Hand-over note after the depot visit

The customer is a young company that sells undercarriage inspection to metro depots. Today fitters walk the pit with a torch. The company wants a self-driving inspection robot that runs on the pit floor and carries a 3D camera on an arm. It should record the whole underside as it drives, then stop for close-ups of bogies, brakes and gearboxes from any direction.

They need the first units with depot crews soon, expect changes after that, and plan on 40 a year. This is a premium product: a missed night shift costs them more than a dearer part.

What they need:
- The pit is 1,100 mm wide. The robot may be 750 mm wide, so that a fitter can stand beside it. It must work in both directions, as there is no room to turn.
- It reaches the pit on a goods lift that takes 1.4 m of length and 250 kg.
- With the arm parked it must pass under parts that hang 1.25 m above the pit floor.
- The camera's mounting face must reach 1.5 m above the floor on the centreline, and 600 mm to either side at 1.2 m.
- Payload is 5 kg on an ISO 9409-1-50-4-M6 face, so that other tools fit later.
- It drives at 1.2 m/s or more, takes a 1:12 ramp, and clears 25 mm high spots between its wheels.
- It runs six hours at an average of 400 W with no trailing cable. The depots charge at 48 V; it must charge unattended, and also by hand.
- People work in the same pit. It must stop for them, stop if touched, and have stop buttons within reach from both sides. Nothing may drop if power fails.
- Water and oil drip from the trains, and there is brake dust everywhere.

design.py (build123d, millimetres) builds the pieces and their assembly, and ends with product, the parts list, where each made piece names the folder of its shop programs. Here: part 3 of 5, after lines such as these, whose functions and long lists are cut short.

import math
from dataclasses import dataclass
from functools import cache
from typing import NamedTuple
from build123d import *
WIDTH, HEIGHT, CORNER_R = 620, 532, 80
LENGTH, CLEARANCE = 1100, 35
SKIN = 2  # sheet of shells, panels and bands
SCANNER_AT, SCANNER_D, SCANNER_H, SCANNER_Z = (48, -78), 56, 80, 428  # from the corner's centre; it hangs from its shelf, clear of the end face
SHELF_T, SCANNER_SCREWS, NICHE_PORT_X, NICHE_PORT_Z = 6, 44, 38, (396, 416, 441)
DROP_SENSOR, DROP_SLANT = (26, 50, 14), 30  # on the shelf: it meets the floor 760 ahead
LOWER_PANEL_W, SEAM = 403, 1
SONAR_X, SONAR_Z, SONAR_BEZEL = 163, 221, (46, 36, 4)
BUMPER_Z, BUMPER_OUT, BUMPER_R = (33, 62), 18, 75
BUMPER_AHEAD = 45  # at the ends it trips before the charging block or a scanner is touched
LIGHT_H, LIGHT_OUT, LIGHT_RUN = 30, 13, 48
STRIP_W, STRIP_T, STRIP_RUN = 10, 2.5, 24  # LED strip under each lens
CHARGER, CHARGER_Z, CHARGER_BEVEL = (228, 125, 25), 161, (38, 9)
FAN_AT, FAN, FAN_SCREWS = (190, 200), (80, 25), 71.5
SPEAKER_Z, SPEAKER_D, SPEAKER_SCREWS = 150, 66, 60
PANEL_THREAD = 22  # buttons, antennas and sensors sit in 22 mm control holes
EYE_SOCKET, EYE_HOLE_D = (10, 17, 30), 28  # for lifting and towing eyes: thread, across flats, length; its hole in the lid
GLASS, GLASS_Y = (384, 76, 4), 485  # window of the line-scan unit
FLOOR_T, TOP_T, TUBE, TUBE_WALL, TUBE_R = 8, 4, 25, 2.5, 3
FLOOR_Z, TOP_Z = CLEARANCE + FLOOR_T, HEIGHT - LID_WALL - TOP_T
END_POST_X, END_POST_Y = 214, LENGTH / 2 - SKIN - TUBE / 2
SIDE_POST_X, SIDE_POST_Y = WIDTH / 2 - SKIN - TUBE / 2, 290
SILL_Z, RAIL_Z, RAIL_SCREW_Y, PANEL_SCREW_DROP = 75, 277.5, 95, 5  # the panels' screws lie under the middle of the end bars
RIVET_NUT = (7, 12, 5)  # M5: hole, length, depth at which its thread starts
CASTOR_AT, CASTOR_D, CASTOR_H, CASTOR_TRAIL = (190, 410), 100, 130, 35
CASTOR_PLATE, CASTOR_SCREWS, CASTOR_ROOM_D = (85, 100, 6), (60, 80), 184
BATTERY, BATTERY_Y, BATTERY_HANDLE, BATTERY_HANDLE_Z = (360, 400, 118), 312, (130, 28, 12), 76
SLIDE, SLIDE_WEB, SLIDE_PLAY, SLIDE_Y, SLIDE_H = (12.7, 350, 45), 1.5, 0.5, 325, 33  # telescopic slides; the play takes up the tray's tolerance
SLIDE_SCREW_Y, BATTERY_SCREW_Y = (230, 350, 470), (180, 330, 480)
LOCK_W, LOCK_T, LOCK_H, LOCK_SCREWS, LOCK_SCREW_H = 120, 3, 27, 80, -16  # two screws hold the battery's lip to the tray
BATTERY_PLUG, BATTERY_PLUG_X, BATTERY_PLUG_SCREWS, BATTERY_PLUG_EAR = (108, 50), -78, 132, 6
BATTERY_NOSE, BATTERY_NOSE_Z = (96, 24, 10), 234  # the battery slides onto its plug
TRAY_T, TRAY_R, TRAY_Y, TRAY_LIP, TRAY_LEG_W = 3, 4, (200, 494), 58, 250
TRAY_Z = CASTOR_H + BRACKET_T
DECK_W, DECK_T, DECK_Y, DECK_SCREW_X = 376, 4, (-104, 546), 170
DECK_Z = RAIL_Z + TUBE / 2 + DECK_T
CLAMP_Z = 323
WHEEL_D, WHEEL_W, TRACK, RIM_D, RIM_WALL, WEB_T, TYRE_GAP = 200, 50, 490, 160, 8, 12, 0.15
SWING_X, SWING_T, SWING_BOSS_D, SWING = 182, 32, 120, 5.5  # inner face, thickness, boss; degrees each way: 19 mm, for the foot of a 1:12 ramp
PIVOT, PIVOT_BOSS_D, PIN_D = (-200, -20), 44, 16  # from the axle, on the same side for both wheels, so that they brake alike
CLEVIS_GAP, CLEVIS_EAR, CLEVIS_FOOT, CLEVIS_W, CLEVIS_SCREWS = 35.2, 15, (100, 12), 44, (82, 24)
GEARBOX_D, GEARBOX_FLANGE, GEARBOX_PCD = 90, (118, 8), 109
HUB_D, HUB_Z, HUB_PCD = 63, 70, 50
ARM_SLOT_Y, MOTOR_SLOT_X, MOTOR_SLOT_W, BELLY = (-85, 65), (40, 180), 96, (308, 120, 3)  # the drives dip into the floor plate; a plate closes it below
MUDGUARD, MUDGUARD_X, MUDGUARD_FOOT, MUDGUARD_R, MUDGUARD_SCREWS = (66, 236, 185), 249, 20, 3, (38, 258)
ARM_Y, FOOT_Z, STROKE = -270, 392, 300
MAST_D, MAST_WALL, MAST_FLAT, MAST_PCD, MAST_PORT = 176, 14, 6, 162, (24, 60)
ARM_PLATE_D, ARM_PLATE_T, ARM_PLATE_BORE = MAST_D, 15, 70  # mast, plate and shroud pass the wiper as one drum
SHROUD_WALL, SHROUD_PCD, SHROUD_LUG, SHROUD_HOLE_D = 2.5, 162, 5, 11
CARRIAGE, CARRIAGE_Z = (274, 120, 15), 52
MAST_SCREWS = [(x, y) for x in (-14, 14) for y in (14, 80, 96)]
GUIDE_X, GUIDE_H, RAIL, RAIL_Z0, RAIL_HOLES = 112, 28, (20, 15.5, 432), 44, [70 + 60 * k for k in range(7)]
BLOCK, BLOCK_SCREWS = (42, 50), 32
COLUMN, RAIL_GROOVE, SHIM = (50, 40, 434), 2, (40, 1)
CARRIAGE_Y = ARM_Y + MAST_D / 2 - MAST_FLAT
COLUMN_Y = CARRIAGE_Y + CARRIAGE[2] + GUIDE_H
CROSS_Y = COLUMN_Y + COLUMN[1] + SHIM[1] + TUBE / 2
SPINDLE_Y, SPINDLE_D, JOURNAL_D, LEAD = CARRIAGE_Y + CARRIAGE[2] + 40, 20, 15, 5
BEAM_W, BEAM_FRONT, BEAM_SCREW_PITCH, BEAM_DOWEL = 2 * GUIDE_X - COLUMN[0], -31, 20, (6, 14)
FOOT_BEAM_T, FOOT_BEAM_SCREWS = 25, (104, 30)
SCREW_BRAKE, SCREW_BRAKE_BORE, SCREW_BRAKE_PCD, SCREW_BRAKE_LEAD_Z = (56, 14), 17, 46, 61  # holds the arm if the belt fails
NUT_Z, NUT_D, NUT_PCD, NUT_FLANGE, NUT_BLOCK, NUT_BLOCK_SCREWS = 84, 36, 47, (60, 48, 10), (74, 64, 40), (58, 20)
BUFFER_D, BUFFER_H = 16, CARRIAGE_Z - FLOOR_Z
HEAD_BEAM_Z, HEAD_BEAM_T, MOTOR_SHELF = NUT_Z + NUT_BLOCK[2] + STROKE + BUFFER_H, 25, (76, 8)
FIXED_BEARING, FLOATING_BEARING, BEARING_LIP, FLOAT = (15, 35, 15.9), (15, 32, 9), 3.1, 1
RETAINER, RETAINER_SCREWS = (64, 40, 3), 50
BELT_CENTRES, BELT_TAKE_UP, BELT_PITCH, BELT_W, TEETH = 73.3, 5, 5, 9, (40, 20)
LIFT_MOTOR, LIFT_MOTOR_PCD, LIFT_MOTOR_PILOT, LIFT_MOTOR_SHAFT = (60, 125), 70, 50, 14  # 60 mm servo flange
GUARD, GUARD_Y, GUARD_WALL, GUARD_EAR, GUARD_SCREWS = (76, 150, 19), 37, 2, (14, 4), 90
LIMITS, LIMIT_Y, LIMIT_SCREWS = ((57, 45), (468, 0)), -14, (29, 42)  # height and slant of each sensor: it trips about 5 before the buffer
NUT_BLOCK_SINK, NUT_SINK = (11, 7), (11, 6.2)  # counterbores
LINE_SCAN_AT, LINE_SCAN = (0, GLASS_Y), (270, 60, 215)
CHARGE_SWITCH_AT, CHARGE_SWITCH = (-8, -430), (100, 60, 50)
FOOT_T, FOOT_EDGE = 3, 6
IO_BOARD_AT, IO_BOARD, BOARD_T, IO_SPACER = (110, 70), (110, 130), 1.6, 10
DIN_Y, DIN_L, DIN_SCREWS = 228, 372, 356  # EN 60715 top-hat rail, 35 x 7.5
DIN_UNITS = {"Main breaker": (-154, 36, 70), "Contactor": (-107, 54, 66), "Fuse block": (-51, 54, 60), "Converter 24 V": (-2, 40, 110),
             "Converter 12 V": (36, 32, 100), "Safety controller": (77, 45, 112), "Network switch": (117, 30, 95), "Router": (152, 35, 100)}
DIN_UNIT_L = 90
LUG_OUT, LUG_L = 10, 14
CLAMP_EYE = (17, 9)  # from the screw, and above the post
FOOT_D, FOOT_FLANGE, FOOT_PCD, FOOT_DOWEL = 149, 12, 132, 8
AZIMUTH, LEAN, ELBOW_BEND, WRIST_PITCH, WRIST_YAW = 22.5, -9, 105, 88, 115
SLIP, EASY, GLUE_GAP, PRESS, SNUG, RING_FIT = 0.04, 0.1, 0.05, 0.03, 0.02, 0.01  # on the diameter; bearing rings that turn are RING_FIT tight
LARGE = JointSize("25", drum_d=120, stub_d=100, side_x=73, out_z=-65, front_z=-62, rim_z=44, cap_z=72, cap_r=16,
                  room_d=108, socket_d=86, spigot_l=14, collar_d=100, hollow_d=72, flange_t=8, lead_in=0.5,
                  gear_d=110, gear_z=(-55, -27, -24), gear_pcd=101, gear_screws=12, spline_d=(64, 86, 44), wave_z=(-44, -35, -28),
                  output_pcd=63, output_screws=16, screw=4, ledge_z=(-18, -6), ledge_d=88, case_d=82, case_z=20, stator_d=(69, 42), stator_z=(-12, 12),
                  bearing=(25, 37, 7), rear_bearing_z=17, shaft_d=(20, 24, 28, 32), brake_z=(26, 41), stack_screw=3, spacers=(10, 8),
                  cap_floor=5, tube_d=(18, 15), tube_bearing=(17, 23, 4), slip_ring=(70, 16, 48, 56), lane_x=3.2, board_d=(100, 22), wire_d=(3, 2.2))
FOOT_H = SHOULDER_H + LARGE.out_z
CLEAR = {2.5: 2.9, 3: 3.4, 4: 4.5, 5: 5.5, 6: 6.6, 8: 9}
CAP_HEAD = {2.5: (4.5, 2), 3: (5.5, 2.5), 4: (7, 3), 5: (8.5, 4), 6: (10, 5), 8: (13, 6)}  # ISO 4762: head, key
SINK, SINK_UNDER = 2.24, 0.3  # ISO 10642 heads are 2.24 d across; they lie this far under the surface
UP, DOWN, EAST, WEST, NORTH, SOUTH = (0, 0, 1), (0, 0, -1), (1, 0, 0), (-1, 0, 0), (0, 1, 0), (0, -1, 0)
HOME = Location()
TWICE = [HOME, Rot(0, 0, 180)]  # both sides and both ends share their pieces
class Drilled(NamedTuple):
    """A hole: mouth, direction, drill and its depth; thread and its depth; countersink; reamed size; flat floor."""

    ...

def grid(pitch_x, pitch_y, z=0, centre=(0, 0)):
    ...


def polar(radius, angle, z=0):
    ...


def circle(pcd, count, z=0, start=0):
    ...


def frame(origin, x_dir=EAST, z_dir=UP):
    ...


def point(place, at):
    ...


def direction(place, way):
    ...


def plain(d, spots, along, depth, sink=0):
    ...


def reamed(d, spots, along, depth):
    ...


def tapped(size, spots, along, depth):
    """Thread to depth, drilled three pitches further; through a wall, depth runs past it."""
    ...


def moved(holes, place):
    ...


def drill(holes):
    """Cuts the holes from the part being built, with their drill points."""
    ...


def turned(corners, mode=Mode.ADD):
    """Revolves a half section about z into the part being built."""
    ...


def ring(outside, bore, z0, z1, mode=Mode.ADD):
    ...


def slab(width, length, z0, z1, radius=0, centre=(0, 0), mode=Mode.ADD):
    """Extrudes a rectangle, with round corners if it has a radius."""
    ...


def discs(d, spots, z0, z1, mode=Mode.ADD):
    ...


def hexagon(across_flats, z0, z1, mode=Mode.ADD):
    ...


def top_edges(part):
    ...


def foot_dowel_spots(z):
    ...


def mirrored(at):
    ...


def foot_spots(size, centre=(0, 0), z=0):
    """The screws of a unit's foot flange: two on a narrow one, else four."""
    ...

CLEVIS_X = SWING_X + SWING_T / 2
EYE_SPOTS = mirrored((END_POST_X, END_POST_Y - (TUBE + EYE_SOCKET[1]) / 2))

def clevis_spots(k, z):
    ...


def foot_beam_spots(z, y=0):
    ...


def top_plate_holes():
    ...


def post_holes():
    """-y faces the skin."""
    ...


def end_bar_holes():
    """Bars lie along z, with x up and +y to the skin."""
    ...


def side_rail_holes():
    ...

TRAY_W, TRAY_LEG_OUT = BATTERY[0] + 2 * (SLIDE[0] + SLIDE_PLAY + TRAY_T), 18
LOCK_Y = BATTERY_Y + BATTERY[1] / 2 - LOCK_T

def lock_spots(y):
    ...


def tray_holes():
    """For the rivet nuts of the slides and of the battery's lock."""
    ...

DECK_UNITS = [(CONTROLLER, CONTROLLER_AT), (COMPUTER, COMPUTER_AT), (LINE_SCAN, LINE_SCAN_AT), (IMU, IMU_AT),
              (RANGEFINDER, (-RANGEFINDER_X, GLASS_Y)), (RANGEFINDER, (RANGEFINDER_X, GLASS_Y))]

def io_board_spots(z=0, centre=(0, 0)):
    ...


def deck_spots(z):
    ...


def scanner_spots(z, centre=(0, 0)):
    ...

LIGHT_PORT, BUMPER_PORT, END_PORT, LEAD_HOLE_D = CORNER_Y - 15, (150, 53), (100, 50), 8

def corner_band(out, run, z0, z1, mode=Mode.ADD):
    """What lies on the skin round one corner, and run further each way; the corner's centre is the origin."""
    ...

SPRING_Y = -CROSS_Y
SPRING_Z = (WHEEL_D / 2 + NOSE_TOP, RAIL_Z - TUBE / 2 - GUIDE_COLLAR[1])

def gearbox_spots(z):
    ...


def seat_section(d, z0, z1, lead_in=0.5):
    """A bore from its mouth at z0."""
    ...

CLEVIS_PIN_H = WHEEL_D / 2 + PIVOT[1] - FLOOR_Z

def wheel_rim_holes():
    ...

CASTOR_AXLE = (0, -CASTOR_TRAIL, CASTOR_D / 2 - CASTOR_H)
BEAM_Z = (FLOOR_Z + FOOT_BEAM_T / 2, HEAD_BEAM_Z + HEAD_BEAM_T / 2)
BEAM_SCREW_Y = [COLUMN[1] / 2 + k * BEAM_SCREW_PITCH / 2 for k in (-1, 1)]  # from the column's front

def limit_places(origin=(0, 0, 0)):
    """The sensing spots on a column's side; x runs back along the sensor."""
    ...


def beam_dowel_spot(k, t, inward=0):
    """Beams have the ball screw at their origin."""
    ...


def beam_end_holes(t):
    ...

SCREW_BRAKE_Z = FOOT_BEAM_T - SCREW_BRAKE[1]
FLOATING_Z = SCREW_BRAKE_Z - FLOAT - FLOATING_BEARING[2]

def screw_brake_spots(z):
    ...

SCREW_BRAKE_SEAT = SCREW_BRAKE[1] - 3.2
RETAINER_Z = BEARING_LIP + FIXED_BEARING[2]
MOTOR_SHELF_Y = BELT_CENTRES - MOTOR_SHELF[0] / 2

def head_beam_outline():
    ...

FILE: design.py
def lift_motor_spots(z, y=0):
    return [(x, y + v, z) for x, v, _ in circle(LIFT_MOTOR_PCD, 4, 0, 45)]


def guard_spots(z):
    return [(k * GUARD_SCREWS / 2, 0, z) for k in (-1, 1)]


@cache
def make_belt_guard():
    """Keeps cables off the belt, and fingers when the well is open."""
    (width, length, height), centre = GUARD, (0, GUARD_Y)
    with BuildPart() as guard:
        slab(width, length, 0, height, 12, centre)
        fillet(top_edges(guard), GUARD_WALL)
        slab(GUARD_SCREWS + GUARD_EAR[0], GUARD_EAR[0], 0, GUARD_EAR[1], 4)
        slab(width - 2 * GUARD_WALL, length - 2 * GUARD_WALL, 0, height - GUARD_WALL, 12 - GUARD_WALL, centre, Mode.SUBTRACT)
        discs(CLEAR[4], guard_spots(0), 0, GUARD_EAR[1], Mode.SUBTRACT)
    return guard.part


def head_beam_holes():
    return (tapped(4, [(k * RETAINER_SCREWS / 2, 0, RETAINER_Z) for k in (-1, 1)] + guard_spots(HEAD_BEAM_T), DOWN, 10)
            + beam_end_holes(HEAD_BEAM_T))


def motor_slots():
    """Centre and width: the motor slides in them to tension the belt."""
    return [((0, BELT_CENTRES), LIFT_MOTOR_PILOT + EASY)] + [(at[:2], CLEAR[5]) for at in lift_motor_spots(0, BELT_CENTRES)]


@cache
def make_head_beam():
    with BuildPart() as beam:
        extrude(head_beam_outline(), HEAD_BEAM_T)
        slab(BEAM_W, BEAM_W, 0, HEAD_BEAM_T - MOTOR_SHELF[1], centre=(0, MOTOR_SHELF_Y + BEAM_W / 2), mode=Mode.SUBTRACT)
        slab(RETAINER[0] + 2, RETAINER[1] + 2, RETAINER_Z, HEAD_BEAM_T, 11, mode=Mode.SUBTRACT)
        turned(seat_section(FIXED_BEARING[1] + SNUG, RETAINER_Z, BEARING_LIP), Mode.SUBTRACT)
        ring(FIXED_BEARING[1] - 6, 0, 0, BEARING_LIP, Mode.SUBTRACT)
        with BuildSketch():
            for at, width in motor_slots():
                with Locations(at):
                    SlotCenterToCenter(BELT_TAKE_UP, width, rotation=90)
        extrude(amount=HEAD_BEAM_T, mode=Mode.SUBTRACT)
        drill(head_beam_holes())
    return beam.part


@cache
def make_bearing_retainer():
    with BuildPart() as retainer:
        with BuildSketch():
            RectangleRounded(RETAINER[0], RETAINER[1], 10)
            Circle(FIXED_BEARING[1] / 2 - 3, mode=Mode.SUBTRACT)
            with GridLocations(RETAINER_SCREWS, 0, 2, 1):
                Circle(CLEAR[4] / 2, mode=Mode.SUBTRACT)
        extrude(amount=RETAINER[2])
    return retainer.part


BLOCK_Y = (BLOCK[1] / 2, CARRIAGE[1] - BLOCK[1] / 2)
NUT_BLOCK_Y = NUT_Z + NUT_BLOCK[2] / 2 - CARRIAGE_Z


def block_screw_spots(z):
    return [(k * GUIDE_X + i * BLOCK_SCREWS / 2, y, z) for k in (-1, 1) for i in (-1, 1) for y in BLOCK_Y]


def carriage_holes():
    """y is up, z points to the mast."""
    t = CARRIAGE[2]
    return (plain(CLEAR[5], block_screw_spots(t), DOWN, t + 1) + plain(CLEAR[8], [(*at, t) for at in MAST_SCREWS], DOWN, t + 1)
            + tapped(6, grid(*NUT_BLOCK_SCREWS, t, (0, NUT_BLOCK_Y)), DOWN, t + 2))


@cache
def make_carriage():
    with BuildPart() as carriage:
        slab(CARRIAGE[0], CARRIAGE[1], 0, CARRIAGE[2], 4, (0, CARRIAGE[1] / 2))
        drill(carriage_holes())
    return carriage.part


NUT_BLOCK_FRONT = CARRIAGE_Y + CARRIAGE[2] - SPINDLE_Y


def nut_block_spots(depth=0):
    return [(x, NUT_BLOCK_FRONT + NUT_BLOCK[1] - depth, NUT_BLOCK[2] / 2 + z) for x, z, _ in grid(*NUT_BLOCK_SCREWS)]


def nut_block_holes():
    d, depth = NUT_BLOCK_SINK
    return (tapped(6, circle(NUT_PCD, 4, 0, 45), UP, 14) + plain(CLEAR[6], nut_block_spots(), SOUTH, NUT_BLOCK[1] + 1)
            + [Drilled(at, SOUTH, d, depth, flat=True) for at in nut_block_spots()])


@cache
def make_nut_block():
    with BuildPart() as block:
        slab(NUT_BLOCK[0], NUT_BLOCK[1], 0, NUT_BLOCK[2], 2, (0, NUT_BLOCK_FRONT + NUT_BLOCK[1] / 2))
        turned(seat_section(NUT_D, 0, NUT_BLOCK[2]), Mode.SUBTRACT)
        drill(nut_block_holes())
    return block.part


MAST_L, MAST_FLAT_L = FOOT_Z - ARM_PLATE_T - CARRIAGE_Z, CARRIAGE[1] + 2


def mast_holes():
    flat = MAST_D / 2 - MAST_FLAT
    return (tapped(8, [(x, flat, z) for x, z in MAST_SCREWS], SOUTH, MAST_WALL) + tapped(6, circle(MAST_PCD, 4, MAST_L, AZIMUTH + 45), DOWN, 17)
            + plain(MAST_PORT[0], [(-MAST_D / 2, 0, MAST_PORT[1])], EAST, MAST_WALL + 2))


@cache
def make_mast():
    with BuildPart() as mast:
        ring(MAST_D, MAST_D - 2 * MAST_WALL, 0, MAST_L)
        slab(MAST_D, 2 * MAST_FLAT, 0, MAST_FLAT_L, centre=(0, MAST_D / 2), mode=Mode.SUBTRACT)
        drill(mast_holes())
    return mast.part


def arm_plate_section():
    pilot = MAST_D - 2 * MAST_WALL - 0.6
    return [(ARM_PLATE_BORE, -3, 1), (pilot, -3, 1), (pilot, 0), (ARM_PLATE_D, 0, 0.5), (ARM_PLATE_D, ARM_PLATE_T, 1), (ARM_PLATE_BORE, ARM_PLATE_T, 1)]


def shroud_spots(z):
    return [polar(SHROUD_PCD / 2, angle, z) for angle in (-30, 30)]


SHROUD_H = FOOT_H - 1


def shroud_hole_spots(z):
    """Over its own screws and over the arm plate's; each takes a plug."""
    return shroud_spots(z) + [polar(MAST_PCD / 2, angle, z) for angle in (-45, 45)]


@cache
def make_foot_shroud():
    """Half a drum that fills the wiper when the lift is down; its collar stands under the base joint's edge."""
    height, wall, neck = SHROUD_H, SHROUD_WALL, LARGE.stub_d + 1
    with BuildPart() as shroud:
        turned([(ARM_PLATE_D - 2 * wall, 0), (ARM_PLATE_D, 0), (ARM_PLATE_D, height, 0.5), (neck + 2 * wall, height), (neck + 2 * wall, height + wall),
                (neck, height + wall), (neck, height - wall), (ARM_PLATE_D - 2 * wall, height - wall)])
        discs(SHROUD_HOLE_D + 2, shroud_spots(0), 0, height - 1)
        discs(CAP_HEAD[4][0] + 1.5, shroud_spots(0), SHROUD_LUG, height, Mode.SUBTRACT)
        discs(CLEAR[4], shroud_spots(0), 0, SHROUD_LUG, Mode.SUBTRACT)
        discs(CAP_HEAD[6][0] + 0.6, circle(MAST_PCD, 4, 0, 45), 0, height, Mode.SUBTRACT)
        discs(SHROUD_HOLE_D, shroud_hole_spots(0), height - wall, height, Mode.SUBTRACT)
        split(bisect_by=Plane.YZ, keep=Keep.TOP)
    return shroud.part


def arm_plate_holes():
    t = ARM_PLATE_T
    return (plain(CLEAR[6], circle(MAST_PCD, 4, t, 45), DOWN, t + 0.2) + tapped(8, circle(FOOT_PCD, 4, t), DOWN, t + 6)
            + tapped(4, [point(side, at) for side in TWICE for at in shroud_spots(t)], DOWN, 9)
            + reamed(FOOT_DOWEL - PRESS, foot_dowel_spots(t), DOWN, 11))


@cache
def make_arm_plate():
    with BuildPart() as plate:
        turned(arm_plate_section())
        drill(arm_plate_holes())
    return plate.part


def rail_outline(play):
    """20 mm profile rail, standing on y = 0 and rising to -y."""
    half, high = RAIL[0] / 2 + play, RAIL[1] + play
    side = [(half, 0), (half, -5), (half - 2.5, -7.5), (half - 2.5, -9), (half, -11.5), (half, -high)]
    return side + [(-x, y) for x, y in reversed(side)]


RAIL_SEAT = 7


@cache
def make_guide_rail():
    with BuildPart() as rail:
        with BuildSketch():
            Polygon(*rail_outline(0), align=None)
        extrude(amount=RAIL[2], dir=UP)
        with Locations([frame((0, -RAIL[1], z - RAIL_Z0), z_dir=SOUTH) for z in RAIL_HOLES]):
            CounterBoreHole(CLEAR[5] / 2, 4.75, RAIL[1] - RAIL_SEAT, RAIL[1])
    return rail.part


def guide_block_holes():
    return tapped(5, [(k * BLOCK_SCREWS / 2, -GUIDE_H, 0) for k in (-1, 1)], NORTH, 7)


@cache
def make_guide_block():
    with BuildPart() as block:
        with BuildSketch():
            with Locations((0, -GUIDE_H)):
                Rectangle(BLOCK[0], GUIDE_H - 6, align=(Align.CENTER, Align.MIN))
            Polygon(*rail_outline(0.05), align=None, mode=Mode.SUBTRACT)
        extrude(amount=BLOCK[1] / 2, both=True)
        drill(guide_block_holes())
    return block.part


SPINDLE_Z = (FLOOR_Z + FLOATING_Z + FLOATING_BEARING[2], HEAD_BEAM_Z + BEARING_LIP)  # its two shoulders
PULLEY_GAP, KEYS = 1.5, {12: (4, 2.5), 14: (5, 3)}  # DIN 6885: a key's side, and its depth in the shaft
LOCKNUT_Z, PULLEY_Z, PULLEY_H, PULLEY_BORE = HEAD_BEAM_Z + RETAINER_Z, HEAD_BEAM_Z + HEAD_BEAM_T + PULLEY_GAP, 14, (12, LIFT_MOTOR_SHAFT)


def key(shaft_d, z0, z1, play=0, mode=Mode.ADD):
    """A parallel key or, with play, its keyway, which stands 0.3 clear over it."""
    (side, depth), over = KEYS[shaft_d], 0.3 if play else 0
    slab(side + play, side + over, z0, z1, centre=(0, shaft_d / 2 - depth + (side + over) / 2), mode=mode)


@cache
def make_ball_screw():
    (low, high), tip = SPINDLE_Z, FLOOR_Z + FLOATING_Z
    journal, hub, end, start = JOURNAL_D + RING_FIT, SCREW_BRAKE_BORE + PRESS, PULLEY_BORE[0] - SNUG, FLOOR_Z + FOOT_BEAM_T + 0.5
    with BuildPart() as screw:
        turned([(0, tip), (journal, tip, 0.5), (journal, low), (hub, low, 0.3), (hub, start), (SPINDLE_D, start, 0.5), (SPINDLE_D, high, 0.5), (journal, high),
                (journal, LOCKNUT_Z), (JOURNAL_D, LOCKNUT_Z), (JOURNAL_D, PULLEY_Z), (end, PULLEY_Z), (end, PULLEY_Z + PULLEY_H, 0.5), (0, PULLEY_Z + PULLEY_H)])
        key(PULLEY_BORE[0], PULLEY_Z + 1, PULLEY_Z + PULLEY_H - 1)
    return screw.part


@cache
def make_ball_nut():
    d, across_flats, t = NUT_FLANGE
    with BuildPart() as nut:
        ring(d, 0, -t, 0)
        slab(d + 2, across_flats, -t, 0, mode=Mode.INTERSECT)
        ring(NUT_D - SLIP, 0, 0, NUT_BLOCK[2] + 1)
        ring(SPINDLE_D + 0.1, 0, -t, NUT_BLOCK[2] + 1, Mode.SUBTRACT)
        discs(CLEAR[6], circle(NUT_PCD, 4, 0, 45), -t, 0, Mode.SUBTRACT)
        discs(NUT_SINK[0], circle(NUT_PCD, 4, 0, 45), -t, NUT_SINK[1] - t, Mode.SUBTRACT)
    return nut.part


@cache
def make_locknut():
    with BuildPart() as nut:
        turned([(JOURNAL_D, 0), (21, 0), (25, 2), (25, 5), (JOURNAL_D, 5)])
        with PolarLocations(12.5, 4):
            Box(4, 4, 12, mode=Mode.SUBTRACT)
    return nut.part


def pulley_d(teeth):
    return teeth * BELT_PITCH / math.pi - 1.14  # HTD 5M


def pulley_holes(teeth, bore):
    r = pulley_d(teeth) / 2
    return tapped(3, [(r, 0, PULLEY_H / 2)], WEST, r - bore / 2 + 2)

@cache
def make_pulley(teeth, bore):
    """The small one guides the belt between two flanges."""
    d, rim = pulley_d(teeth), (PULLEY_H - BELT_W - 1) / 2
    with BuildPart() as pulley:
        ring(d, bore, 0, PULLEY_H)
        discs(3, circle(d - 1.2, teeth), rim, PULLEY_H - rim, Mode.SUBTRACT)
        for z in (0, PULLEY_H - rim)[:1 + (teeth == min(TEETH))]:
            ring(d + 5, bore, z, z + rim)
        key(bore, 0, PULLEY_H, 0.04, Mode.SUBTRACT)
        drill(pulley_holes(teeth, bore))
    return pulley.part


@cache
def make_belt():
    def loop(over):
        big, small = (pulley_d(teeth) / 2 + over for teeth in TEETH)
        angle = math.degrees(math.asin((big - small) / BELT_CENTRES))
        a, b = Vector(polar(big, angle)), Vector(polar(small, angle)) + Vector(0, BELT_CENTRES)
        with BuildSketch() as face:
            with BuildLine():
                ThreePointArc(a, (0, -big), (-a.X, a.Y))
                Line((-a.X, a.Y), (-b.X, b.Y))
                ThreePointArc((-b.X, b.Y), (0, BELT_CENTRES + small), b)
                Line(b, a)
            make_face()
        return face.sketch

    with BuildPart() as belt:
        extrude(loop(1.5), BELT_W, UP)
        extrude(loop(0), BELT_W, UP, mode=Mode.SUBTRACT)
    return belt.part


def lift_motor_holes():
    return tapped(5, lift_motor_spots(0), DOWN, 10)


@cache
def make_lift_motor():
    side, length = LIFT_MOTOR
    with BuildPart() as motor:
        slab(side, side, 25 - length, 0, 4)
        turned([(0, -length), (side - 4, -length, 2), (side - 4, 25 - length), (0, 25 - length)])
        ring(LIFT_MOTOR_PILOT - SLIP, 0, 0, 3)
        ring(17.1, 0, -80, 3, Mode.SUBTRACT)
        drill(lift_motor_holes())
    return motor.part


@cache
def make_lift_motor_shaft():
    seat = MOTOR_SHELF[1] + PULLEY_GAP
    with BuildPart() as shaft:
        turned([(0, -79.9), (17, -79.9), (17, seat), (LIFT_MOTOR_SHAFT - SNUG, seat), (LIFT_MOTOR_SHAFT - SNUG, seat + PULLEY_H, 0.5), (0, seat + PULLEY_H)])
        key(LIFT_MOTOR_SHAFT, seat + 1, seat + PULLEY_H - 1)
    return shaft.part


@cache
def make_buffer():
    with BuildPart() as buffer:
        turned([(0, 0), (BUFFER_D, 0), (BUFFER_D - 4, BUFFER_H), (0, BUFFER_H)])
    return buffer.part


@cache
def make_limit_switch():
    """Senses a guide block's side from 4 mm off."""
    with BuildPart() as switch:
        slab(54, 16, 0, 10, 2, (21, 0))
        discs(CLEAR[3], [(x, 0) for x in LIMIT_SCREWS], 0, 10, Mode.SUBTRACT)
    return switch.part


# ================================================================ Bought electrics
def flanged(size):
    """A foot flange with its holes, and the case between them."""
    w, l, h = size
    slab(w, l, 0, FOOT_T, 3)
    discs(CLEAR[4], foot_spots(size), 0, FOOT_T, Mode.SUBTRACT)
    case = (w - 4 * FOOT_EDGE, l) if w > l else (w, l - 4 * FOOT_EDGE)
    slab(*case, FOOT_T, h, 3)
    return case


@cache
def make_finned_unit(size):
    """Computer, arm controller or servo driver: a closed case with cooling fins."""
    with BuildPart() as unit:
        w, l = flanged(size)
        with Locations((0, 0, size[2])):
            with GridLocations(12, 0, int(w / 12) - 1, 1):
                Box(7, l, 14, mode=Mode.SUBTRACT)
    return unit.part


@cache
def make_sensor(size):
    """A small case with a round eye in its top."""
    with BuildPart() as sensor:
        flanged(size)
        ring(18, 0, size[2] - 1.5, size[2], Mode.SUBTRACT)
    return sensor.part


@cache
def make_charging_contactor():
    """Parts the contact bars from socket and battery, unless the robot stands in its dock."""
    with BuildPart() as contactor:
        flanged(CHARGE_SWITCH)
    return contactor.part


@cache
def make_line_scan_unit():
    with BuildPart() as unit:
        flanged((*LINE_SCAN[:2], LINE_SCAN[2] - 60))
        discs(54, [(-50, 0)], LINE_SCAN[2] - 60, LINE_SCAN[2])
        discs(44, [(-50, 0)], LINE_SCAN[2] - 4, LINE_SCAN[2], Mode.SUBTRACT)
        slab(80, 40, LINE_SCAN[2] - 60, LINE_SCAN[2], 4, (60, 0))
        slab(64, 8, LINE_SCAN[2] - 3, LINE_SCAN[2], 0, (60, 0), Mode.SUBTRACT)
    return unit.part


DIN_H = 7.5


@cache
def make_din_rail():
    side = [(13.5, 0), (13.5, DIN_H - 1), (17.5, DIN_H - 1), (17.5, DIN_H), (12.5, DIN_H), (12.5, 1)]
    with BuildPart() as rail:
        with BuildSketch(Plane.YZ):
            Polygon(*side, *[(-y, z) for y, z in reversed(side)], align=None)
        extrude(amount=DIN_L / 2, both=True)
        discs(CLEAR[4], [(k * DIN_SCREWS / 2, 0) for k in (-1, 1)], 0, 1, Mode.SUBTRACT)
    return rail.part


def din_shoulder(name):
    return 0.7 * DIN_UNITS[name][2]


@cache
def make_din_unit(name):
    """Clips over the rail's lips; its terminals lie on both shoulders."""
    _, width, height = DIN_UNITS[name]
    half, shoulder = DIN_UNIT_L / 2, din_shoulder(name)
    side = [(17.5, DIN_H), (17.5, DIN_H - 1), (16, DIN_H - 1), (16, 3), (half, 3), (half, shoulder), (24, shoulder), (24, height)]
    with BuildPart() as unit:
        with BuildSketch(Plane.YZ):
            Polygon(*side, *[(-y, z) for y, z in reversed(side)], align=None)
        extrude(amount=width / 2, both=True)
    return unit.part


BATTERY_Z, SLIDE_Z = TRAY_Z + TRAY_T + 2, TRAY_Z + SLIDE_H
BATTERY_FACE = BATTERY_Y - BATTERY[1] / 2


def battery_holes():
    return [hole for k in (-1, 1) for hole in tapped(5, [(k * BATTERY[0] / 2, y - BATTERY_Y, SLIDE_Z - BATTERY_Z) for y in BATTERY_SCREW_Y], (-k, 0, 0), 10)]


@cache
def make_battery():
    """A socket at its inner end; a handle and the lip of its lock at the outer one."""
    (width, length, height), (grip_w, grip_out, grip_t), (nose_w, nose_h, nose_l) = BATTERY, BATTERY_HANDLE, BATTERY_NOSE
    nose_z = BATTERY_NOSE_Z - BATTERY_Z
    with BuildPart() as battery:
        slab(width, length, 0, height)
        fillet(battery.edges().filter_by(Axis.Y), 6)
        slab(nose_w, 2 * nose_l, nose_z - nose_h / 2, nose_z + nose_h / 2, centre=(BATTERY_PLUG_X, -length / 2), mode=Mode.SUBTRACT)
        slab(LOCK_W, LOCK_T, TRAY_Z - LOCK_H - BATTERY_Z, 0, centre=(0, (length - LOCK_T) / 2))
        with BuildSketch(Plane.XY.offset(BATTERY_HANDLE_Z)):
            with Locations((0, length / 2)):
                RectangleRounded(grip_w, 2 * grip_out, grip_t)
                RectangleRounded(grip_w - 2 * grip_t, 2 * grip_out - grip_t, grip_t / 2, mode=Mode.SUBTRACT)
        extrude(amount=grip_t)
        drill(battery_holes() + moved(plain(CLEAR[5], lock_spots(length / 2), SOUTH, LOCK_T + 1), Pos(0, 0, TRAY_Z - BATTERY_Z)))
    return battery.part


def slide_channel(height, depth, flange, screw_y):
    """Its web lies on x = 0, its flanges reach to +x."""
    slab(depth, SLIDE[1], -height / 2, height / 2, centre=(depth / 2, 0))
    slab(depth, SLIDE[1], flange - height / 2, height / 2 - flange, centre=(depth / 2 + SLIDE_WEB, 0), mode=Mode.SUBTRACT)
    drill(plain(CLEAR[5], [(0, y - SLIDE_Y, 0) for y in screw_y], EAST, SLIDE_WEB + 1))


@cache
def make_battery_slide():
    with BuildPart() as slide:
        slide_channel(SLIDE[2], SLIDE[0] - 1, SLIDE[2] / 5, SLIDE_SCREW_Y)
    return slide.part


@cache
def make_battery_runner():
    """The slide's inner member: it stops at full reach, and unlatches with the battery."""
    with BuildPart() as runner:
        slide_channel(0.6 * SLIDE[2] - SLIP, SLIDE[0] / 2, SLIDE_WEB, BATTERY_SCREW_Y)
    return runner.part


def battery_plug_spots(z):
    return [(k * BATTERY_PLUG_SCREWS / 2, 0, z) for k in (-1, 1)]


@cache
def make_battery_plug():
    """Hangs under the far cross bar."""
    (width, height), (nose_w, nose_h, nose_l) = BATTERY_PLUG, BATTERY_NOSE
    face, nose_z = BATTERY_FACE + CROSS_Y - 0.5, BATTERY_NOSE_Z - RAIL_Z + TUBE / 2
    with BuildPart() as plug:
        slab(nose_w - EASY, nose_l, nose_z - (nose_h - EASY) / 2, nose_z + (nose_h - EASY) / 2, centre=(0, face + nose_l / 2))
        chamfer(plug.edges().group_by(Axis.Y)[-1], 3)
        slab(width, face + TUBE / 2, -height, 0, centre=(0, (face - TUBE / 2) / 2))
        slab(BATTERY_PLUG_SCREWS + 16, TUBE, -BATTERY_PLUG_EAR, 0, 4)
        discs(CLEAR[5], battery_plug_spots(0), -BATTERY_PLUG_EAR, 0, Mode.SUBTRACT)
    return plug.part


def scanner_holes():
    return tapped(4, scanner_spots(0), DOWN, 9)


@cache
def make_laser_scanner():
    """Drawn as it hangs: foot, window, cap."""
    d, h = SCANNER_D, SCANNER_H
    with BuildPart() as scanner:
        turned([(0, 0), (d, 0), (d, -h / 2, 1), (d - 2, -h / 2), (d - 8, 8 - h), (d - 6, 8 - h), (d - 6, -h, 3), (0, -h)])
        drill(scanner_holes())
    return scanner.part


@cache
def make_drop_sensor():
    """Its slanted face looks over the shelf's edge at the floor before both castors."""
    width, length, height = DROP_SENSOR
    lean = height * math.tan(math.radians(DROP_SLANT))
    with BuildPart() as sensor:
        with BuildSketch(Plane.YZ):
            Polygon((-length / 2 - lean, height), (-length / 2, 0), (length / 2, 0), (length / 2, height), align=None)
        extrude(amount=width / 2, both=True)
        slab(SCANNER_SCREWS + 10, 12, 0, FOOT_T, 5)
        discs(CLEAR[4], scanner_spots(0), 0, FOOT_T, Mode.SUBTRACT)
    return sensor.part


FITTING_L = 22


def panel_thread():
    ring(PANEL_THREAD, 0, -FITTING_L, 0)


@cache
def make_panel_nut():
    with BuildPart() as nut:
        hexagon(27, 0, 5)
        ring(PANEL_THREAD, 0, 0, 5, Mode.SUBTRACT)
    return nut.part


@cache
def make_end_camera():
    with BuildPart() as camera:
        panel_thread()
        turned([(0, 0), (40, 0), (40, 6, 2), (24, 6), (20, 3), (0, 4)])
    return camera.part


@cache
def make_sonar():
    w, h, t = SONAR_BEZEL
    with BuildPart() as sonar:
        panel_thread()
        slab(w, h, 0, t, 4)
        slab(w - 14, h - 10, t - 1.5, t, 3, mode=Mode.SUBTRACT)
        ring(20, 0, 0, t - 0.5)
    return sonar.part


@cache
def make_stop_button():
    """Low, to stay within the bumper."""
    with BuildPart() as button:
        panel_thread()
        turned([(0, 0), (30, 0), (30, 3), (20, 4), (20, 8), (40, 9), (40, 16, 4), (0, 17)])
    return button.part


@cache
def make_key_switch():
    with BuildPart() as switch:
        panel_thread()
        turned([(0, 0), (30, 0), (30, 12, 2), (0, 12)])
        slab(12, 2, 6, 12, mode=Mode.SUBTRACT)
    return switch.part


ISOLATOR_L = 24


@cache
def make_isolator():
    """Its body lies under the lid, its nut and key above."""
    with BuildPart() as isolator:
        ring(38, 0, -ISOLATOR_L, 0)
        ring(PANEL_THREAD, 0, 0, 12)
        slab(20, 6, 12, 28, 2.5)
    return isolator.part


@cache
def make_power_button():
    with BuildPart() as button:
        panel_thread()
        turned([(0, 0), (30, 0), (30, 8, 2), (21, 8), (21, 6.5), (0, 6.5)])
    return button.part


@cache
def make_antenna():
    with BuildPart() as antenna:
        panel_thread()
        turned([(0, 0), (54, 0), (48, 28, 6), (0, 28)])
    return antenna.part


@cache
def make_deck_glass():
    with BuildPart() as glass:
        slab(GLASS[0], GLASS[1], 0, GLASS[2], 6)
    return glass.part


@cache
def make_led_strip():
    with BuildPart() as strip:
        corner_band(STRIP_T, STRIP_RUN, (LIGHT_H - STRIP_W) / 2, (LIGHT_H + STRIP_W) / 2)
    return strip.part


@cache
def bumper_ring():
    """A hollow contact edge all round; it is parted where the covers are, so that each comes off with its own length."""
    low, high = BUMPER_Z
    outline = lambda out: (WIDTH + 2 * out, LENGTH + 2 * out)
    width, length = WIDTH + 2 * BUMPER_OUT, LENGTH + 2 * BUMPER_AHEAD
    with BuildPart() as hollow:
        slab(width - 10, length - 10, low + 8, high - 8, BUMPER_R - 5)
        slab(*outline(4), low, high, CORNER_R + 4, mode=Mode.SUBTRACT)
    with BuildPart() as bumper:
        slab(width, length, low, high, BUMPER_R)
        fillet(bumper.edges().group_by(Axis.Z)[0], 12)
        fillet(top_edges(bumper), 5)
        slab(*outline(0), low, high, CORNER_R, mode=Mode.SUBTRACT)
        add(hollow.part, mode=Mode.SUBTRACT)
    return bumper.part


@cache
def make_side_bumper():
    with BuildPart() as bumper:
        add(bumper_ring())
        split(bisect_by=Plane.YZ.offset(LOWER_PANEL_W / 2 + SEAM), keep=Keep.TOP)
    return bumper.part


@cache
def make_end_bumper():
    with BuildPart() as bumper:
        add(bumper_ring())
        slab(LOWER_PANEL_W, LENGTH, 0, HEIGHT, centre=(0, -LENGTH / 2), mode=Mode.INTERSECT)
    return bumper.part


@cache
def make_wall_bush():
    """Lines a lead's hole in the skin, from inside."""
    with BuildPart() as bush:
        turned([(LEAD_HOLE_D - 2, 0.8), (LEAD_HOLE_D + 3, 0.8), (LEAD_HOLE_D + 3, 0), (LEAD_HOLE_D + 0.4, 0), (LEAD_HOLE_D + 0.4, -SKIN), (LEAD_HOLE_D - 2, -SKIN)])
    return bush.part


def fan_holes():
    return tapped(4, grid(FAN_SCREWS, FAN_SCREWS), UP, 10)


@cache
def make_fan():
    side, t = FAN
    with BuildPart() as fan:
        slab(side, side, 0, t, 4)
        ring(side - 4, 34, 0, t, Mode.SUBTRACT)
        with PolarLocations(side / 2 - 12.5, 7):
            with Locations(Pos(0, 0, t / 2) * Rot(40, 0, 0)):
                Box(24, 20, 1.5)
        drill(fan_holes())
    return fan.part


def speaker_holes():
    return tapped(4, grid(SPEAKER_SCREWS, SPEAKER_SCREWS), UP, 9)


@cache
def make_speaker():
    with BuildPart() as speaker:
        slab(SPEAKER_SCREWS + 12, SPEAKER_SCREWS + 12, 0, 9, 6)
        turned([(0, 9), (SPEAKER_D, 9), (40, 18), (40, 26), (0, 26)])
        turned([(0, 0), (SPEAKER_D - 6, 0), (20, 12), (0, 10)], Mode.SUBTRACT)
        drill(speaker_holes())
    return speaker.part


@cache
def make_recess_fitting(size):
    """Socket or docking sensor: a bezel in the charging block's recess, its body behind."""
    w, h = size
    with BuildPart() as fitting:
        slab(w, h, 0, 5, 3)
        slab(w - 6, h - 6, -16, 0)
        slab(w - 10, h - 8, 2, 5, 2, mode=Mode.SUBTRACT)
    return fitting.part


@cache
def make_cable_lug():
    """An angled lug; its barrel stands LUG_OUT from the screw."""
    with BuildPart() as lug:
        slab(LUG_OUT + 8, 8, 0, 1, 3.9, (LUG_OUT / 2, 0))
        discs(6.5, [(LUG_OUT, 0)], 1, LUG_L)
        discs(4.3, [(0, 0)], 0, 1, Mode.SUBTRACT)
    return lug.part


@cache
def make_cable_clamp():
    """Holds the top of the lift's hanging loop; its loop lies along y."""
    with BuildPart() as clamp:
        with BuildSketch(Plane.XZ):
            with Locations((CLAMP_EYE[0], CLAMP_EYE[1])):
                Circle(CLAMP_EYE[1])
            with Locations((-7, 0)):
                Rectangle(CLAMP_EYE[0] + 7, 2, align=Align.MIN)
            with Locations((CLAMP_EYE[0], CLAMP_EYE[1])):
                Circle(CLAMP_EYE[1] - 2, mode=Mode.SUBTRACT)
        extrude(amount=6, both=True)
        discs(CLEAR[5], [(0, 0)], 0, 2, Mode.SUBTRACT)
    return clamp.part


@cache
def make_grommet(d, wall):
    """Lines a cable port."""
    with BuildPart() as grommet:
        turned([(d - 6, 2), (d + 6, 2, 1), (d + 6, 0), (d + 0.1, 0), (d + 0.1, -wall - 2, 1), (d - 6, -wall - 2)])
    return grommet.part


# ================================================================ Where each copy lies, and the order in which it goes in
PLACES, BODIES, JOINS, JOINTS, COUPLES, DRIVES, STOPS, SPRINGS = {}, {"chassis": []}, [], [], [], [], [], []
STANDARDS = {"Cap screw": "ISO4762", "Button screw": "ISO7380", "Countersunk screw": "ISO10642", "Set screw": "ISO4026", "Tapping screw": "TAPPING", "Dowel": "ISO2338"}


class Bench:
    """A sub-assembly: its frame, the body that it belongs to, and the steps that build it."""

    def __init__(self, name, body="chassis", at=HOME):
        self.name, self.body, self.at, self.steps = name, body, at, []

    def copy(self, piece, place=HOME, body=None):
        PLACES.setdefault(piece, []).append(self.at * place)
        name = f"{piece}-{len(PLACES[piece])}"
        BODIES.setdefault(body or self.body, []).append(name)
        return name

    def step(self, names, way, travel):
        """way is a direction, or a list of moves from the place outward."""
        how = {"path": [direction(self.at, move) for move in way]} if isinstance(way, list) else {"from": direction(self.at, way), "travel": travel}
        self.steps.append({"put": names, **how} if self.steps else {"put": names})
        return names

    def put(self, piece, place=HOME, way=UP, travel=100, body=None):
        return self.step([self.copy(piece, place, body)], way, travel)[0]

    def put_all(self, piece, places, way=UP, travel=100, body=None):
        return self.step([self.copy(piece, place, body) for place in places], way, travel)

    def put_unit(self, parts, place=HOME, way=UP, travel=100):
        """The parts of one bought unit, each with its body."""
        return self.step([self.copy(piece, place, body) for piece, body in parts.items()], way, travel)

    def screw(self, piece, seats, body=None, path=None):
        """Screws come along their own axes, or by a path where they lie deep in the body; machine screws take threadlocker."""
        ways = {}
        for seat in seats:
            ways.setdefault(tuple(round(v, 5) for v in direction(seat, UP)), []).append(seat)
        return [name for way, some in ways.items() for name in self.put_all(piece, some, path or way, float(piece.rpartition("x")[2]) + 3, body)]

    def mount(self, other, way=UP, travel=100):
        self.steps.append({"group": other.name, "steps": other.steps})
        self.step(["@" + other.name], way, travel)


def seats(spots, out=UP, place=HOME):
    """Where screw heads bear, with z pointing out."""
    return [place * Location(Plane(at, z_dir=out)) for at in spots]


def radial_screws(bench, j, holes, body=None):
    sunk = [Location(Plane(Vector(h.at) + Vector(h.along) * SINK_UNDER, z_dir=-Vector(h.along))) for h in holes]
    bench.screw("Countersunk screw M4x12" if j is LARGE else "Countersunk screw M3x10", sunk, body)


def join(a, b, how):
    JOINS.extend([one, b, how] for one in ([a] if isinstance(a, str) else a))


def hinge(name, on, moves, place, **more):
    JOINTS.append({"name": name, "type": "hinge", "on": on, "moves": moves, "at": point(place, (0, 0, 0)), "axis": direction(place, UP), **more})


def bearing(bench, number, place, way, inner_body, outer_body, travel=60):
    return bench.put_unit({f"Bearing {number} inner ring": inner_body, f"Bearing {number} outer ring": outer_body}, place, way, travel)


def rivet_nuts(bench, host, places, piece="Rivet nut"):
    for place in places:
        join(bench.put(piece, place, direction(place, UP), RIVET_NUT[1] + 3), host, "crimp")


def mouths(holes, place):
    return [place * Location(Plane(h.at, z_dir=-Vector(h.along))) for h in holes]


def panel_fitting(bench, piece, place, wall):
    """Goes in from outside, and takes its nut behind the wall."""
    bench.put(piece, place, direction(place, UP), 40)
    bench.put("Panel nut", place * Pos(0, 0, -wall - 5), direction(place, DOWN), 30)


def flanged_unit(bench, piece, size, places, way=UP, travel=100):
    bench.put_all(piece, places, way, travel)
    bench.screw("Cap screw M4x8", [seat for place in places for seat in seats(foot_spots(size, z=FOOT_T), UP, place)])


# ---------------------------------------------------------------- Frame: MAG welded in a jig
def build_frame(robot):
    floor = robot.put("Floor plate", Pos(0, 0, CLEARANCE))
    join(robot.put("Belly plate", Pos(0, 0, CLEARANCE - BELLY[2]), DOWN, 30), floor, "weld")
    end_posts = robot.put_all("Post", [side * Pos(k * END_POST_X, -END_POST_Y, FLOOR_Z) for side in TWICE for k in (-1, 1)])
    side_posts = robot.put_all("Post", [side * frame((SIDE_POST_X, k * SIDE_POST_Y, FLOOR_Z), NORTH) for side in TWICE for k in (-1, 1)])
    join(end_posts + side_posts, floor, "weld")
    brackets = robot.put_all("Castor bracket", [frame((*at, TRAY_Z), z_dir=DOWN) for at in mirrored(CASTOR_AT)], UP, 500)
    join(brackets, floor, "weld")
    tray = robot.put("Battery tray", Pos(0, 0, TRAY_Z), UP, 500)
    join([floor, *brackets[1::2]], tray, "weld")
    rails = []
    for k, side in enumerate(TWICE):
        for bar in robot.put_all("End bar", [side * frame((0, -END_POST_Y, z), UP, EAST) for z in (SILL_Z, RAIL_Z)], direction(side, SOUTH)):
            join(end_posts[2 * k:2 * k + 2], bar, "weld")
        rails.append(robot.put("Side rail", side * frame((SIDE_POST_X, 0, RAIL_Z), UP, NORTH), direction(side, EAST)))
        join(side_posts[2 * k:2 * k + 2], rails[-1], "weld")
    for bar in robot.put_all("Cross bar", [side * frame((0, CROSS_Y, RAIL_Z), UP, EAST) for side in TWICE], UP, 300):
        join(rails, bar, "weld")
    sockets = robot.put_all("Eye socket", [Pos(*at, TOP_Z - EYE_SOCKET[2]) for at in EYE_SPOTS])
    for socket_nut, k in zip(sockets, (0, 3, 1, 2)):
        join(socket_nut, end_posts[k], "weld")
    top = robot.put("Top plate", Pos(0, 0, TOP_Z))
    join(end_posts + side_posts + sockets, top, "weld")

    # After coating, a rivet nut is set in each hole that takes a screw; like pieces share one drilling jig.
    post, bar = post_holes(), end_bar_holes()
    used = dict.fromkeys(end_posts, post[:4]) | {name: post[0:3:2] + post[4:] * (k == 3) for k, name in enumerate(side_posts)}
    used |= {"End bar-1": bar[:2], "End bar-3": bar[:2], "End bar-4": bar, top: top_plate_holes(), tray: tray_holes()} | dict.fromkeys(rails, side_rail_holes())
    for name, holes in used.items():
        piece, _, number = name.rpartition("-")
        rivet_nuts(robot, name, mouths(holes, PLACES[piece][int(number) - 1]))


# ---------------------------------------------------------------- Running gear
WHEELS = []
AXLE = frame((SWING_X, 0, WHEEL_D / 2), NORTH, EAST)


def build_castors(robot):
    for k, at in enumerate(mirrored(CASTOR_AT), 1):
        place, swivel, wheel = Pos(*at, CASTOR_H), f"castor {k} swivel", f"castor {k} wheel"
        axle = place * frame(CASTOR_AXLE, NORTH, EAST)
        join(["Floor plate-1", f"Castor bracket-{k}"], robot.put("Castor guard", Pos(*at, 0), DOWN, 120), "glue")
        robot.step([robot.copy("Castor plate", place), robot.copy("Castor fork", place, swivel), robot.copy("Castor wheel", axle, wheel)], DOWN, 120)
        robot.screw("Cap screw M8x16", seats(grid(*CASTOR_SCREWS, -CASTOR_PLATE[2]), DOWN, place), path=[(0, 0, -150)])
        hinge(swivel, "chassis", swivel, place)
        hinge(wheel, swivel, wheel, axle)
        WHEELS.append([wheel, f"Castor wheel-{k}"])


def build_wheel_drive(robot, name, side):
    swing, wheel = f"{name} swing arm", f"{name} wheel"
    hub = Pos(0, 0, HUB_Z)
    tyre = Bench(wheel, wheel, side * AXLE * hub)
    rim = tyre.put("Wheel rim")
    WHEELS.append([wheel, tyre.put("Tyre", travel=60)])
    join(WHEELS[-1][1], rim, "glue")

    # The left arm is turned over, so that both pivots lie toward the near end.
    k, hand = (1, HOME) if name == "right" else (-1, frame((0, 0, SWING_T), WEST, DOWN))
    unit = Bench(f"{name} drive", swing, side * AXLE)
    arm = unit.put("Swing arm", hand)
    join(unit.put("Bush", hand * Pos(*PIVOT, 0), direction(hand, DOWN), 30), arm, "press")
    join(unit.put("Bush", hand * frame((*PIVOT, SWING_T), z_dir=DOWN), direction(hand, UP), 30), arm, "press")
    clevis_at = hand * frame((PIVOT[0] - CLEVIS_W / 2, PIVOT[1] - CLEVIS_PIN_H, SWING_T / 2), DOWN, EAST)
    clevis = unit.put("Clevis", clevis_at, SOUTH, 80, "chassis")
    join(unit.put("Dowel 16x65", hand * Pos(*PIVOT, (SWING_T - 65) / 2), UP, 80, "chassis"), clevis, "press")
    motor = unit.put_unit({"Wheel drive": swing, "Wheel hub": wheel}, way=DOWN)
    unit.screw("Cap screw M5x20", seats(gearbox_spots(-GEARBOX_FLANGE[1]), DOWN))
    unit.mount(tyre)
    unit.screw("Cap screw M6x25", seats([h.at for h in wheel_rim_holes()], UP, hub), wheel)
    robot.mount(unit, [(0, 0, 48), (320 * k, 0, 0)])
    robot.screw("Cap screw M8x20", seats(clevis_spots(k, FLOOR_Z + CLEVIS_FOOT[1])), path=[(0, 0, 80), (250 * k, 0, 0)])

    strut = Bench(f"{name} strut", at=Pos(k * CLEVIS_X, SPRING_Y, 0))
    guide = strut.put("Spring guide", Pos(0, 0, RAIL_Z - TUBE / 2))
    spring = strut.put("Wheel spring", Pos(0, 0, SPRING_Z[0]), DOWN, 140)
    robot.mount(strut, [(0, 45, 0), (160 * k, 0, 0)])
    robot.screw("Cap screw M8x40", [strut.at * Pos(0, 0, RAIL_Z + TUBE / 2)])
    SPRINGS.append({"copy": spring, "from": ["chassis", point(strut.at, (0, 0, SPRING_Z[1]))], "to": [swing, point(strut.at, (0, 0, SPRING_Z[0]))]})

    # The wheel rises over a bump; in a dip its spring pushes it down, at most to the stop.
    hinge(swing, "chassis", swing, unit.at * hand * Pos(*PIVOT, 0), range=[-SWING, SWING])
    STOPS.extend([{"joint": swing, "at": SWING, "between": [arm, guide]}, {"joint": swing, "at": -SWING, "between": [arm, "Floor plate-1"]}])
    hinge(wheel, swing, wheel, frame(point(unit.at, (0, 0, HUB_Z)), NORTH, WEST))
    # 2.39 N m rated, 7.2 peak, 20:1, nine tenths efficient; 860 degrees a second are 1.5 m/s.
    DRIVES.append({"joint": wheel, "by": motor, "rated": 43, "peak": 120, "speed": 860, "brake": True})


def build_mudguards(robot):
    for k in (-1, 1):
        place = Pos(k * MUDGUARD_X, 0, FLOOR_Z)
        robot.put("Mudguard", place, [(0, 0, 3), (100 * k, 0, 0)])
        robot.screw("Cap screw M4x8", seats(grid(*MUDGUARD_SCREWS, SKIN), UP, place))


# ---------------------------------------------------------------- Lift
SPINDLE = Pos(0, SPINDLE_Y, 0)
LIFT_MOTOR_AT = SPINDLE * Pos(0, BELT_CENTRES, HEAD_BEAM_Z + HEAD_BEAM_T - MOTOR_SHELF[1])
MAST_PORT_AT = frame((-MAST_D / 2, ARM_Y, CARRIAGE_Z + MAST_PORT[1]), NORTH, WEST)
CARRIAGE_AT = frame((0, CARRIAGE_Y + CARRIAGE[2], CARRIAGE_Z), EAST, SOUTH)


def beam_dowels(bench, beam, place, t):
    for k in (-1, 1):
        join(bench.put("Dowel 6x14", place * frame(beam_dowel_spot(k, t, BEAM_DOWEL[1] / 2), NORTH, (k, 0, 0)), (k, 0, 0), 20), beam, "press")


def build_lift(robot):
    spindle = Bench("spindle", "carriage", SPINDLE)
    screw, nut = spindle.step([spindle.copy("Ball screw", body="lift screw"), spindle.copy("Ball nut", Pos(0, 0, NUT_Z))], UP, 0)
    block = spindle.put("Nut block", Pos(0, 0, NUT_Z), UP, 420)
    spindle.screw("Cap screw M6x16", seats(circle(NUT_PCD, 4, NUT_Z - NUT_FLANGE[2] + NUT_SINK[1], 45), DOWN))

    head = Bench("head beam", at=SPINDLE * Pos(0, 0, HEAD_BEAM_Z))
    beam = head.put("Head beam")
    beam_dowels(head, beam, HOME, HEAD_BEAM_T)
    inner, _ = bearing(head, "3202", Pos(0, 0, BEARING_LIP), UP, "lift screw", "chassis")
    head.put("Bearing retainer", Pos(0, 0, RETAINER_Z))
    head.screw("Button screw M4x10", seats([(k * RETAINER_SCREWS / 2, 0, RETAINER_Z + RETAINER[2]) for k in (-1, 1)]))
    upper_buffer = head.put("Buffer", frame((NUT_BLOCK[0] / 2 - 9, 0, 0), z_dir=DOWN), DOWN)
    join(upper_buffer, beam, "glue")
    motor = head.put_unit({"Lift motor": "chassis", "Lift motor shaft": "lift motor"}, head.at.inverse() * LIFT_MOTOR_AT, DOWN)
    head.screw("Button screw M5x16", seats(lift_motor_spots(HEAD_BEAM_T, BELT_CENTRES)))

    lift = Bench("lift")
    foot_at = SPINDLE * Pos(0, 0, FLOOR_Z)
    beam_dowels(lift, lift.put("Foot beam", foot_at), foot_at, FOOT_BEAM_T)
    _, disc = lift.put_unit({"Screw brake": "chassis", "Screw brake disc": "lift screw"}, foot_at * Pos(0, 0, SCREW_BRAKE_Z))
    lift.screw("Cap screw M3x16", seats(screw_brake_spots(SCREW_BRAKE_Z + SCREW_BRAKE_SEAT), UP, foot_at))
    lift.mount(spindle)
    lower_inner, _ = bearing(lift, "6002", foot_at * Pos(0, 0, FLOATING_Z), DOWN, "lift screw", "chassis")  # Its outer ring floats in the foot beam.
    lift.mount(head)
    join([inner, lower_inner, disc], screw, "press")
    lift.put("Locknut", SPINDLE * Pos(0, 0, LOCKNUT_Z), body="lift screw")
    big = lift.put("Screw pulley", SPINDLE * Pos(0, 0, PULLEY_Z), body="lift screw")
    loop = Bench("belt", at=SPINDLE * Pos(0, 0, PULLEY_Z))
    belt = loop.put("Lift belt", Pos(0, 0, (PULLEY_H - BELT_W) / 2))
    small = loop.put("Motor pulley", Pos(0, BELT_CENTRES, 0), [(0, -BELT_CENTRES, 0), (0, 0, 30)], body="lift motor")
    lift.mount(loop)
    for y, bore, body in zip((0, BELT_CENTRES), PULLEY_BORE, ("lift screw", "lift motor")):
        lift.put("Set screw M3x3", SPINDLE * frame(((bore - SNUG) / 2 + 3, y, PULLEY_Z + PULLEY_H / 2), UP, EAST), EAST, 30, body)
    lift.put("Belt guard", head.at * Pos(0, 0, HEAD_BEAM_T))
    lift.screw("Button screw M4x10", seats(guard_spots(HEAD_BEAM_T + GUARD_EAR[1]), UP, head.at))

    for k, name in ((-1, "left"), (1, "right")):
        column = Bench(f"{name} column", at=Pos(k * GUIDE_X, COLUMN_Y, 0))
        column.put("Lift column", Pos(0, 0, FLOOR_Z))
        column.put("Guide rail", Pos(0, 0, RAIL_Z0), SOUTH)
        column.screw("Cap screw M5x16", seats([(0, -RAIL_SEAT, z) for z in RAIL_HOLES], SOUTH))
        column.put_all("Guide block", [Pos(0, 0, CARRIAGE_Z + y) for y in BLOCK_Y], UP, 460, "carriage")
        lift.mount(column, (k, 0, 0))
        lift.screw("Cap screw M8x70", seats([(k * COLUMN[0] / 2, y, z) for y in BEAM_SCREW_Y for z in BEAM_Z], (k, 0, 0), column.at))
    switches = limit_places((GUIDE_X, COLUMN_Y, 0))
    lift.put_all("Limit switch", switches, EAST)
    lift.screw("Cap screw M3x16", [seat for place in switches for seat in seats([(x, 0, 10) for x in LIMIT_SCREWS], UP, place)])

    carriage = Bench("carriage", "carriage")
    mast = carriage.put("Mast", Pos(0, ARM_Y, CARRIAGE_Z))
    join(carriage.put("Grommet", MAST_PORT_AT, WEST), mast, "press")
    carriage.put("Carriage", CARRIAGE_AT, NORTH)
    carriage.screw("Cap screw M8x25", seats([(*at, 0) for at in MAST_SCREWS], DOWN, CARRIAGE_AT))
    lift.mount(carriage, SOUTH)
    lift.screw("Cap screw M5x20", seats(block_screw_spots(CARRIAGE[2]), UP, CARRIAGE_AT), "carriage")
    lift.screw("Cap screw M6x70", seats(nut_block_spots(NUT_BLOCK_SINK[1]), NORTH, SPINDLE * Pos(0, 0, NUT_Z)), "carriage")

    lower_buffer = robot.put("Buffer", Pos(0, ARM_Y - (MAST_D - MAST_WALL) / 2, FLOOR_Z), UP, 500)
    join(lower_buffer, "Floor plate-1", "glue")
    robot.mount(lift, [(0, 0, 10), (0, -6, 0), (0, 0, 490)])
    robot.screw("Cap screw M8x35", seats(foot_beam_spots(FLOOR_Z + FOOT_BEAM_T, SPINDLE_Y)), path=[(0, 0, 170), (0, 60, 0), (420, 0, 0)])
    for k in (-1, 1):
        robot.put("Shim", frame((k * GUIDE_X, COLUMN_Y + COLUMN[1], RAIL_Z), (k, 0, 0), NORTH), UP, 40)
    robot.screw("Cap screw M8x40", seats([(k * GUIDE_X, CROSS_Y + TUBE / 2, RAIL_Z) for k in (-1, 1)], NORTH))

    JOINTS.append({"name": "lift", "type": "slide", "on": "chassis", "moves": "carriage", "at": (0, COLUMN_Y, CARRIAGE_Z), "axis": UP, "range": [0, STROKE]})
    STOPS.extend([{"joint": "lift", "at": 0, "between": [mast, lower_buffer]}, {"joint": "lift", "at": STROKE, "between": [block, upper_buffer]}])
    hinge("lift screw", "chassis", "lift screw", head.at)
    hinge("lift motor", "chassis", "lift motor", LIFT_MOTOR_AT)
    COUPLES.append({"follows": "lift screw", "drive": "lift", "ratio": -360 / LEAD, "between": [screw, nut], "unit": True})
    COUPLES.append({"follows": "lift motor", "drive": "lift screw", "between": [small, big], "belt": belt})
    # 0.64 N m rated, 2:1 belt, 5 mm lead: 1,370 N at 0.85 efficiency; the driver limits the peak.
    DRIVES.append({"joint": "lift", "by": motor, "rated": 1000, "peak": 2000, "speed": 50, "brake": True})


# ---------------------------------------------------------------- Electrics
CLAMP_AT = frame((TUBE / 2 - SIDE_POST_X, -SIDE_POST_Y, CLAMP_Z), NORTH, EAST)
BATTERY_PLUG_AT = Pos(BATTERY_PLUG_X, -CROSS_Y, RAIL_Z - TUBE / 2)

def slide_member(bench, piece, x, toward, screw, screw_y):
    """Its web lies at x, and its flanges point toward +x or -x."""
    place = frame((x, SLIDE_Y, SLIDE_Z), (toward, 0, 0), (0, 0, toward))
    bench.put(piece, place, NORTH, 450)
    bench.screw(screw, seats([(SLIDE_WEB, y - SLIDE_Y, 0) for y in screw_y], EAST, place))


def build_battery(robot):
    robot.put("Battery plug", BATTERY_PLUG_AT, [(0, 0, -10), (0, 500, 0)])
    robot.screw("Button screw M5x16", seats(battery_plug_spots(-BATTERY_PLUG_EAR), DOWN, BATTERY_PLUG_AT))
    pack = Bench("battery")
    pack.put("Battery", Pos(0, BATTERY_Y, BATTERY_Z))
    for k in (-1, 1):
        slide_member(robot, "Battery slide", k * (TRAY_W / 2 - TRAY_T), -k, "Button screw M5x16", SLIDE_SCREW_Y)
        slide_member(pack, "Battery runner", k * BATTERY[0] / 2, k, "Button screw M5x10", BATTERY_SCREW_Y)
    robot.mount(pack, NORTH, 450)
    robot.screw("Button screw M5x16", seats(lock_spots(LOCK_Y + LOCK_T), NORTH, Pos(0, 0, TRAY_Z)))


def build_electrics(robot):
    deck = Bench("deck", at=Pos(0, 0, DECK_Z))
    deck.put("Deck", Pos(0, 0, -DECK_T))
    deck.put("Mounting rail", Pos(0, DIN_Y, 0))
    deck.screw("Button screw M4x6", seats([(k * DIN_SCREWS / 2, DIN_Y, 1) for k in (-1, 1)]))
    for name, (x, _, _) in DIN_UNITS.items():
        join(deck.put(name, Pos(x, DIN_Y, 0), EAST, 400), "Mounting rail-1", "clamp")
    for piece, (size, at) in zip(("Arm controller", "Computer", "Line-scan unit", "Inertial sensor", "Rangefinder", "Rangefinder"), DECK_UNITS):
        flanged_unit(deck, piece, size, [Pos(*at, 0)])
    deck.put_all("Spacer M3x10", [Pos(at) for at in io_board_spots(0, IO_BOARD_AT)])
    deck.put("IO board", Pos(*IO_BOARD_AT, IO_SPACER))
    deck.screw("Cap screw M3x6", seats(io_board_spots(IO_SPACER + BOARD_T, IO_BOARD_AT)))
    robot.mount(deck, [(0, 0, 4), (0, 680, 0)])
    for at in deck_spots(DECK_Z):
        robot.screw("Button screw M5x16", seats([at]), path=[(0, 0, 20), (0, 60, 0) if at[1] > 0 else (at[0], 0, 0)])
    robot.put("Cable clamp", CLAMP_AT, [(30, 0, 0), (0, -60, 0), (-100, 0, 0)])
    robot.screw("Button screw M5x16", [CLAMP_AT * Pos(0, 0, 2)], path=[(30, 0, 0), (0, -60, 0), (-100, 0, 0)])


# ---------------------------------------------------------------- Skin
END_PANEL, SIDE_SHELL = frame((0, SKIN - LENGTH / 2, 0), EAST, SOUTH), frame((WIDTH / 2, 0, 0), SOUTH, WEST)
CHARGER_AT = Pos(0, CHARGER_Z, SKIN)
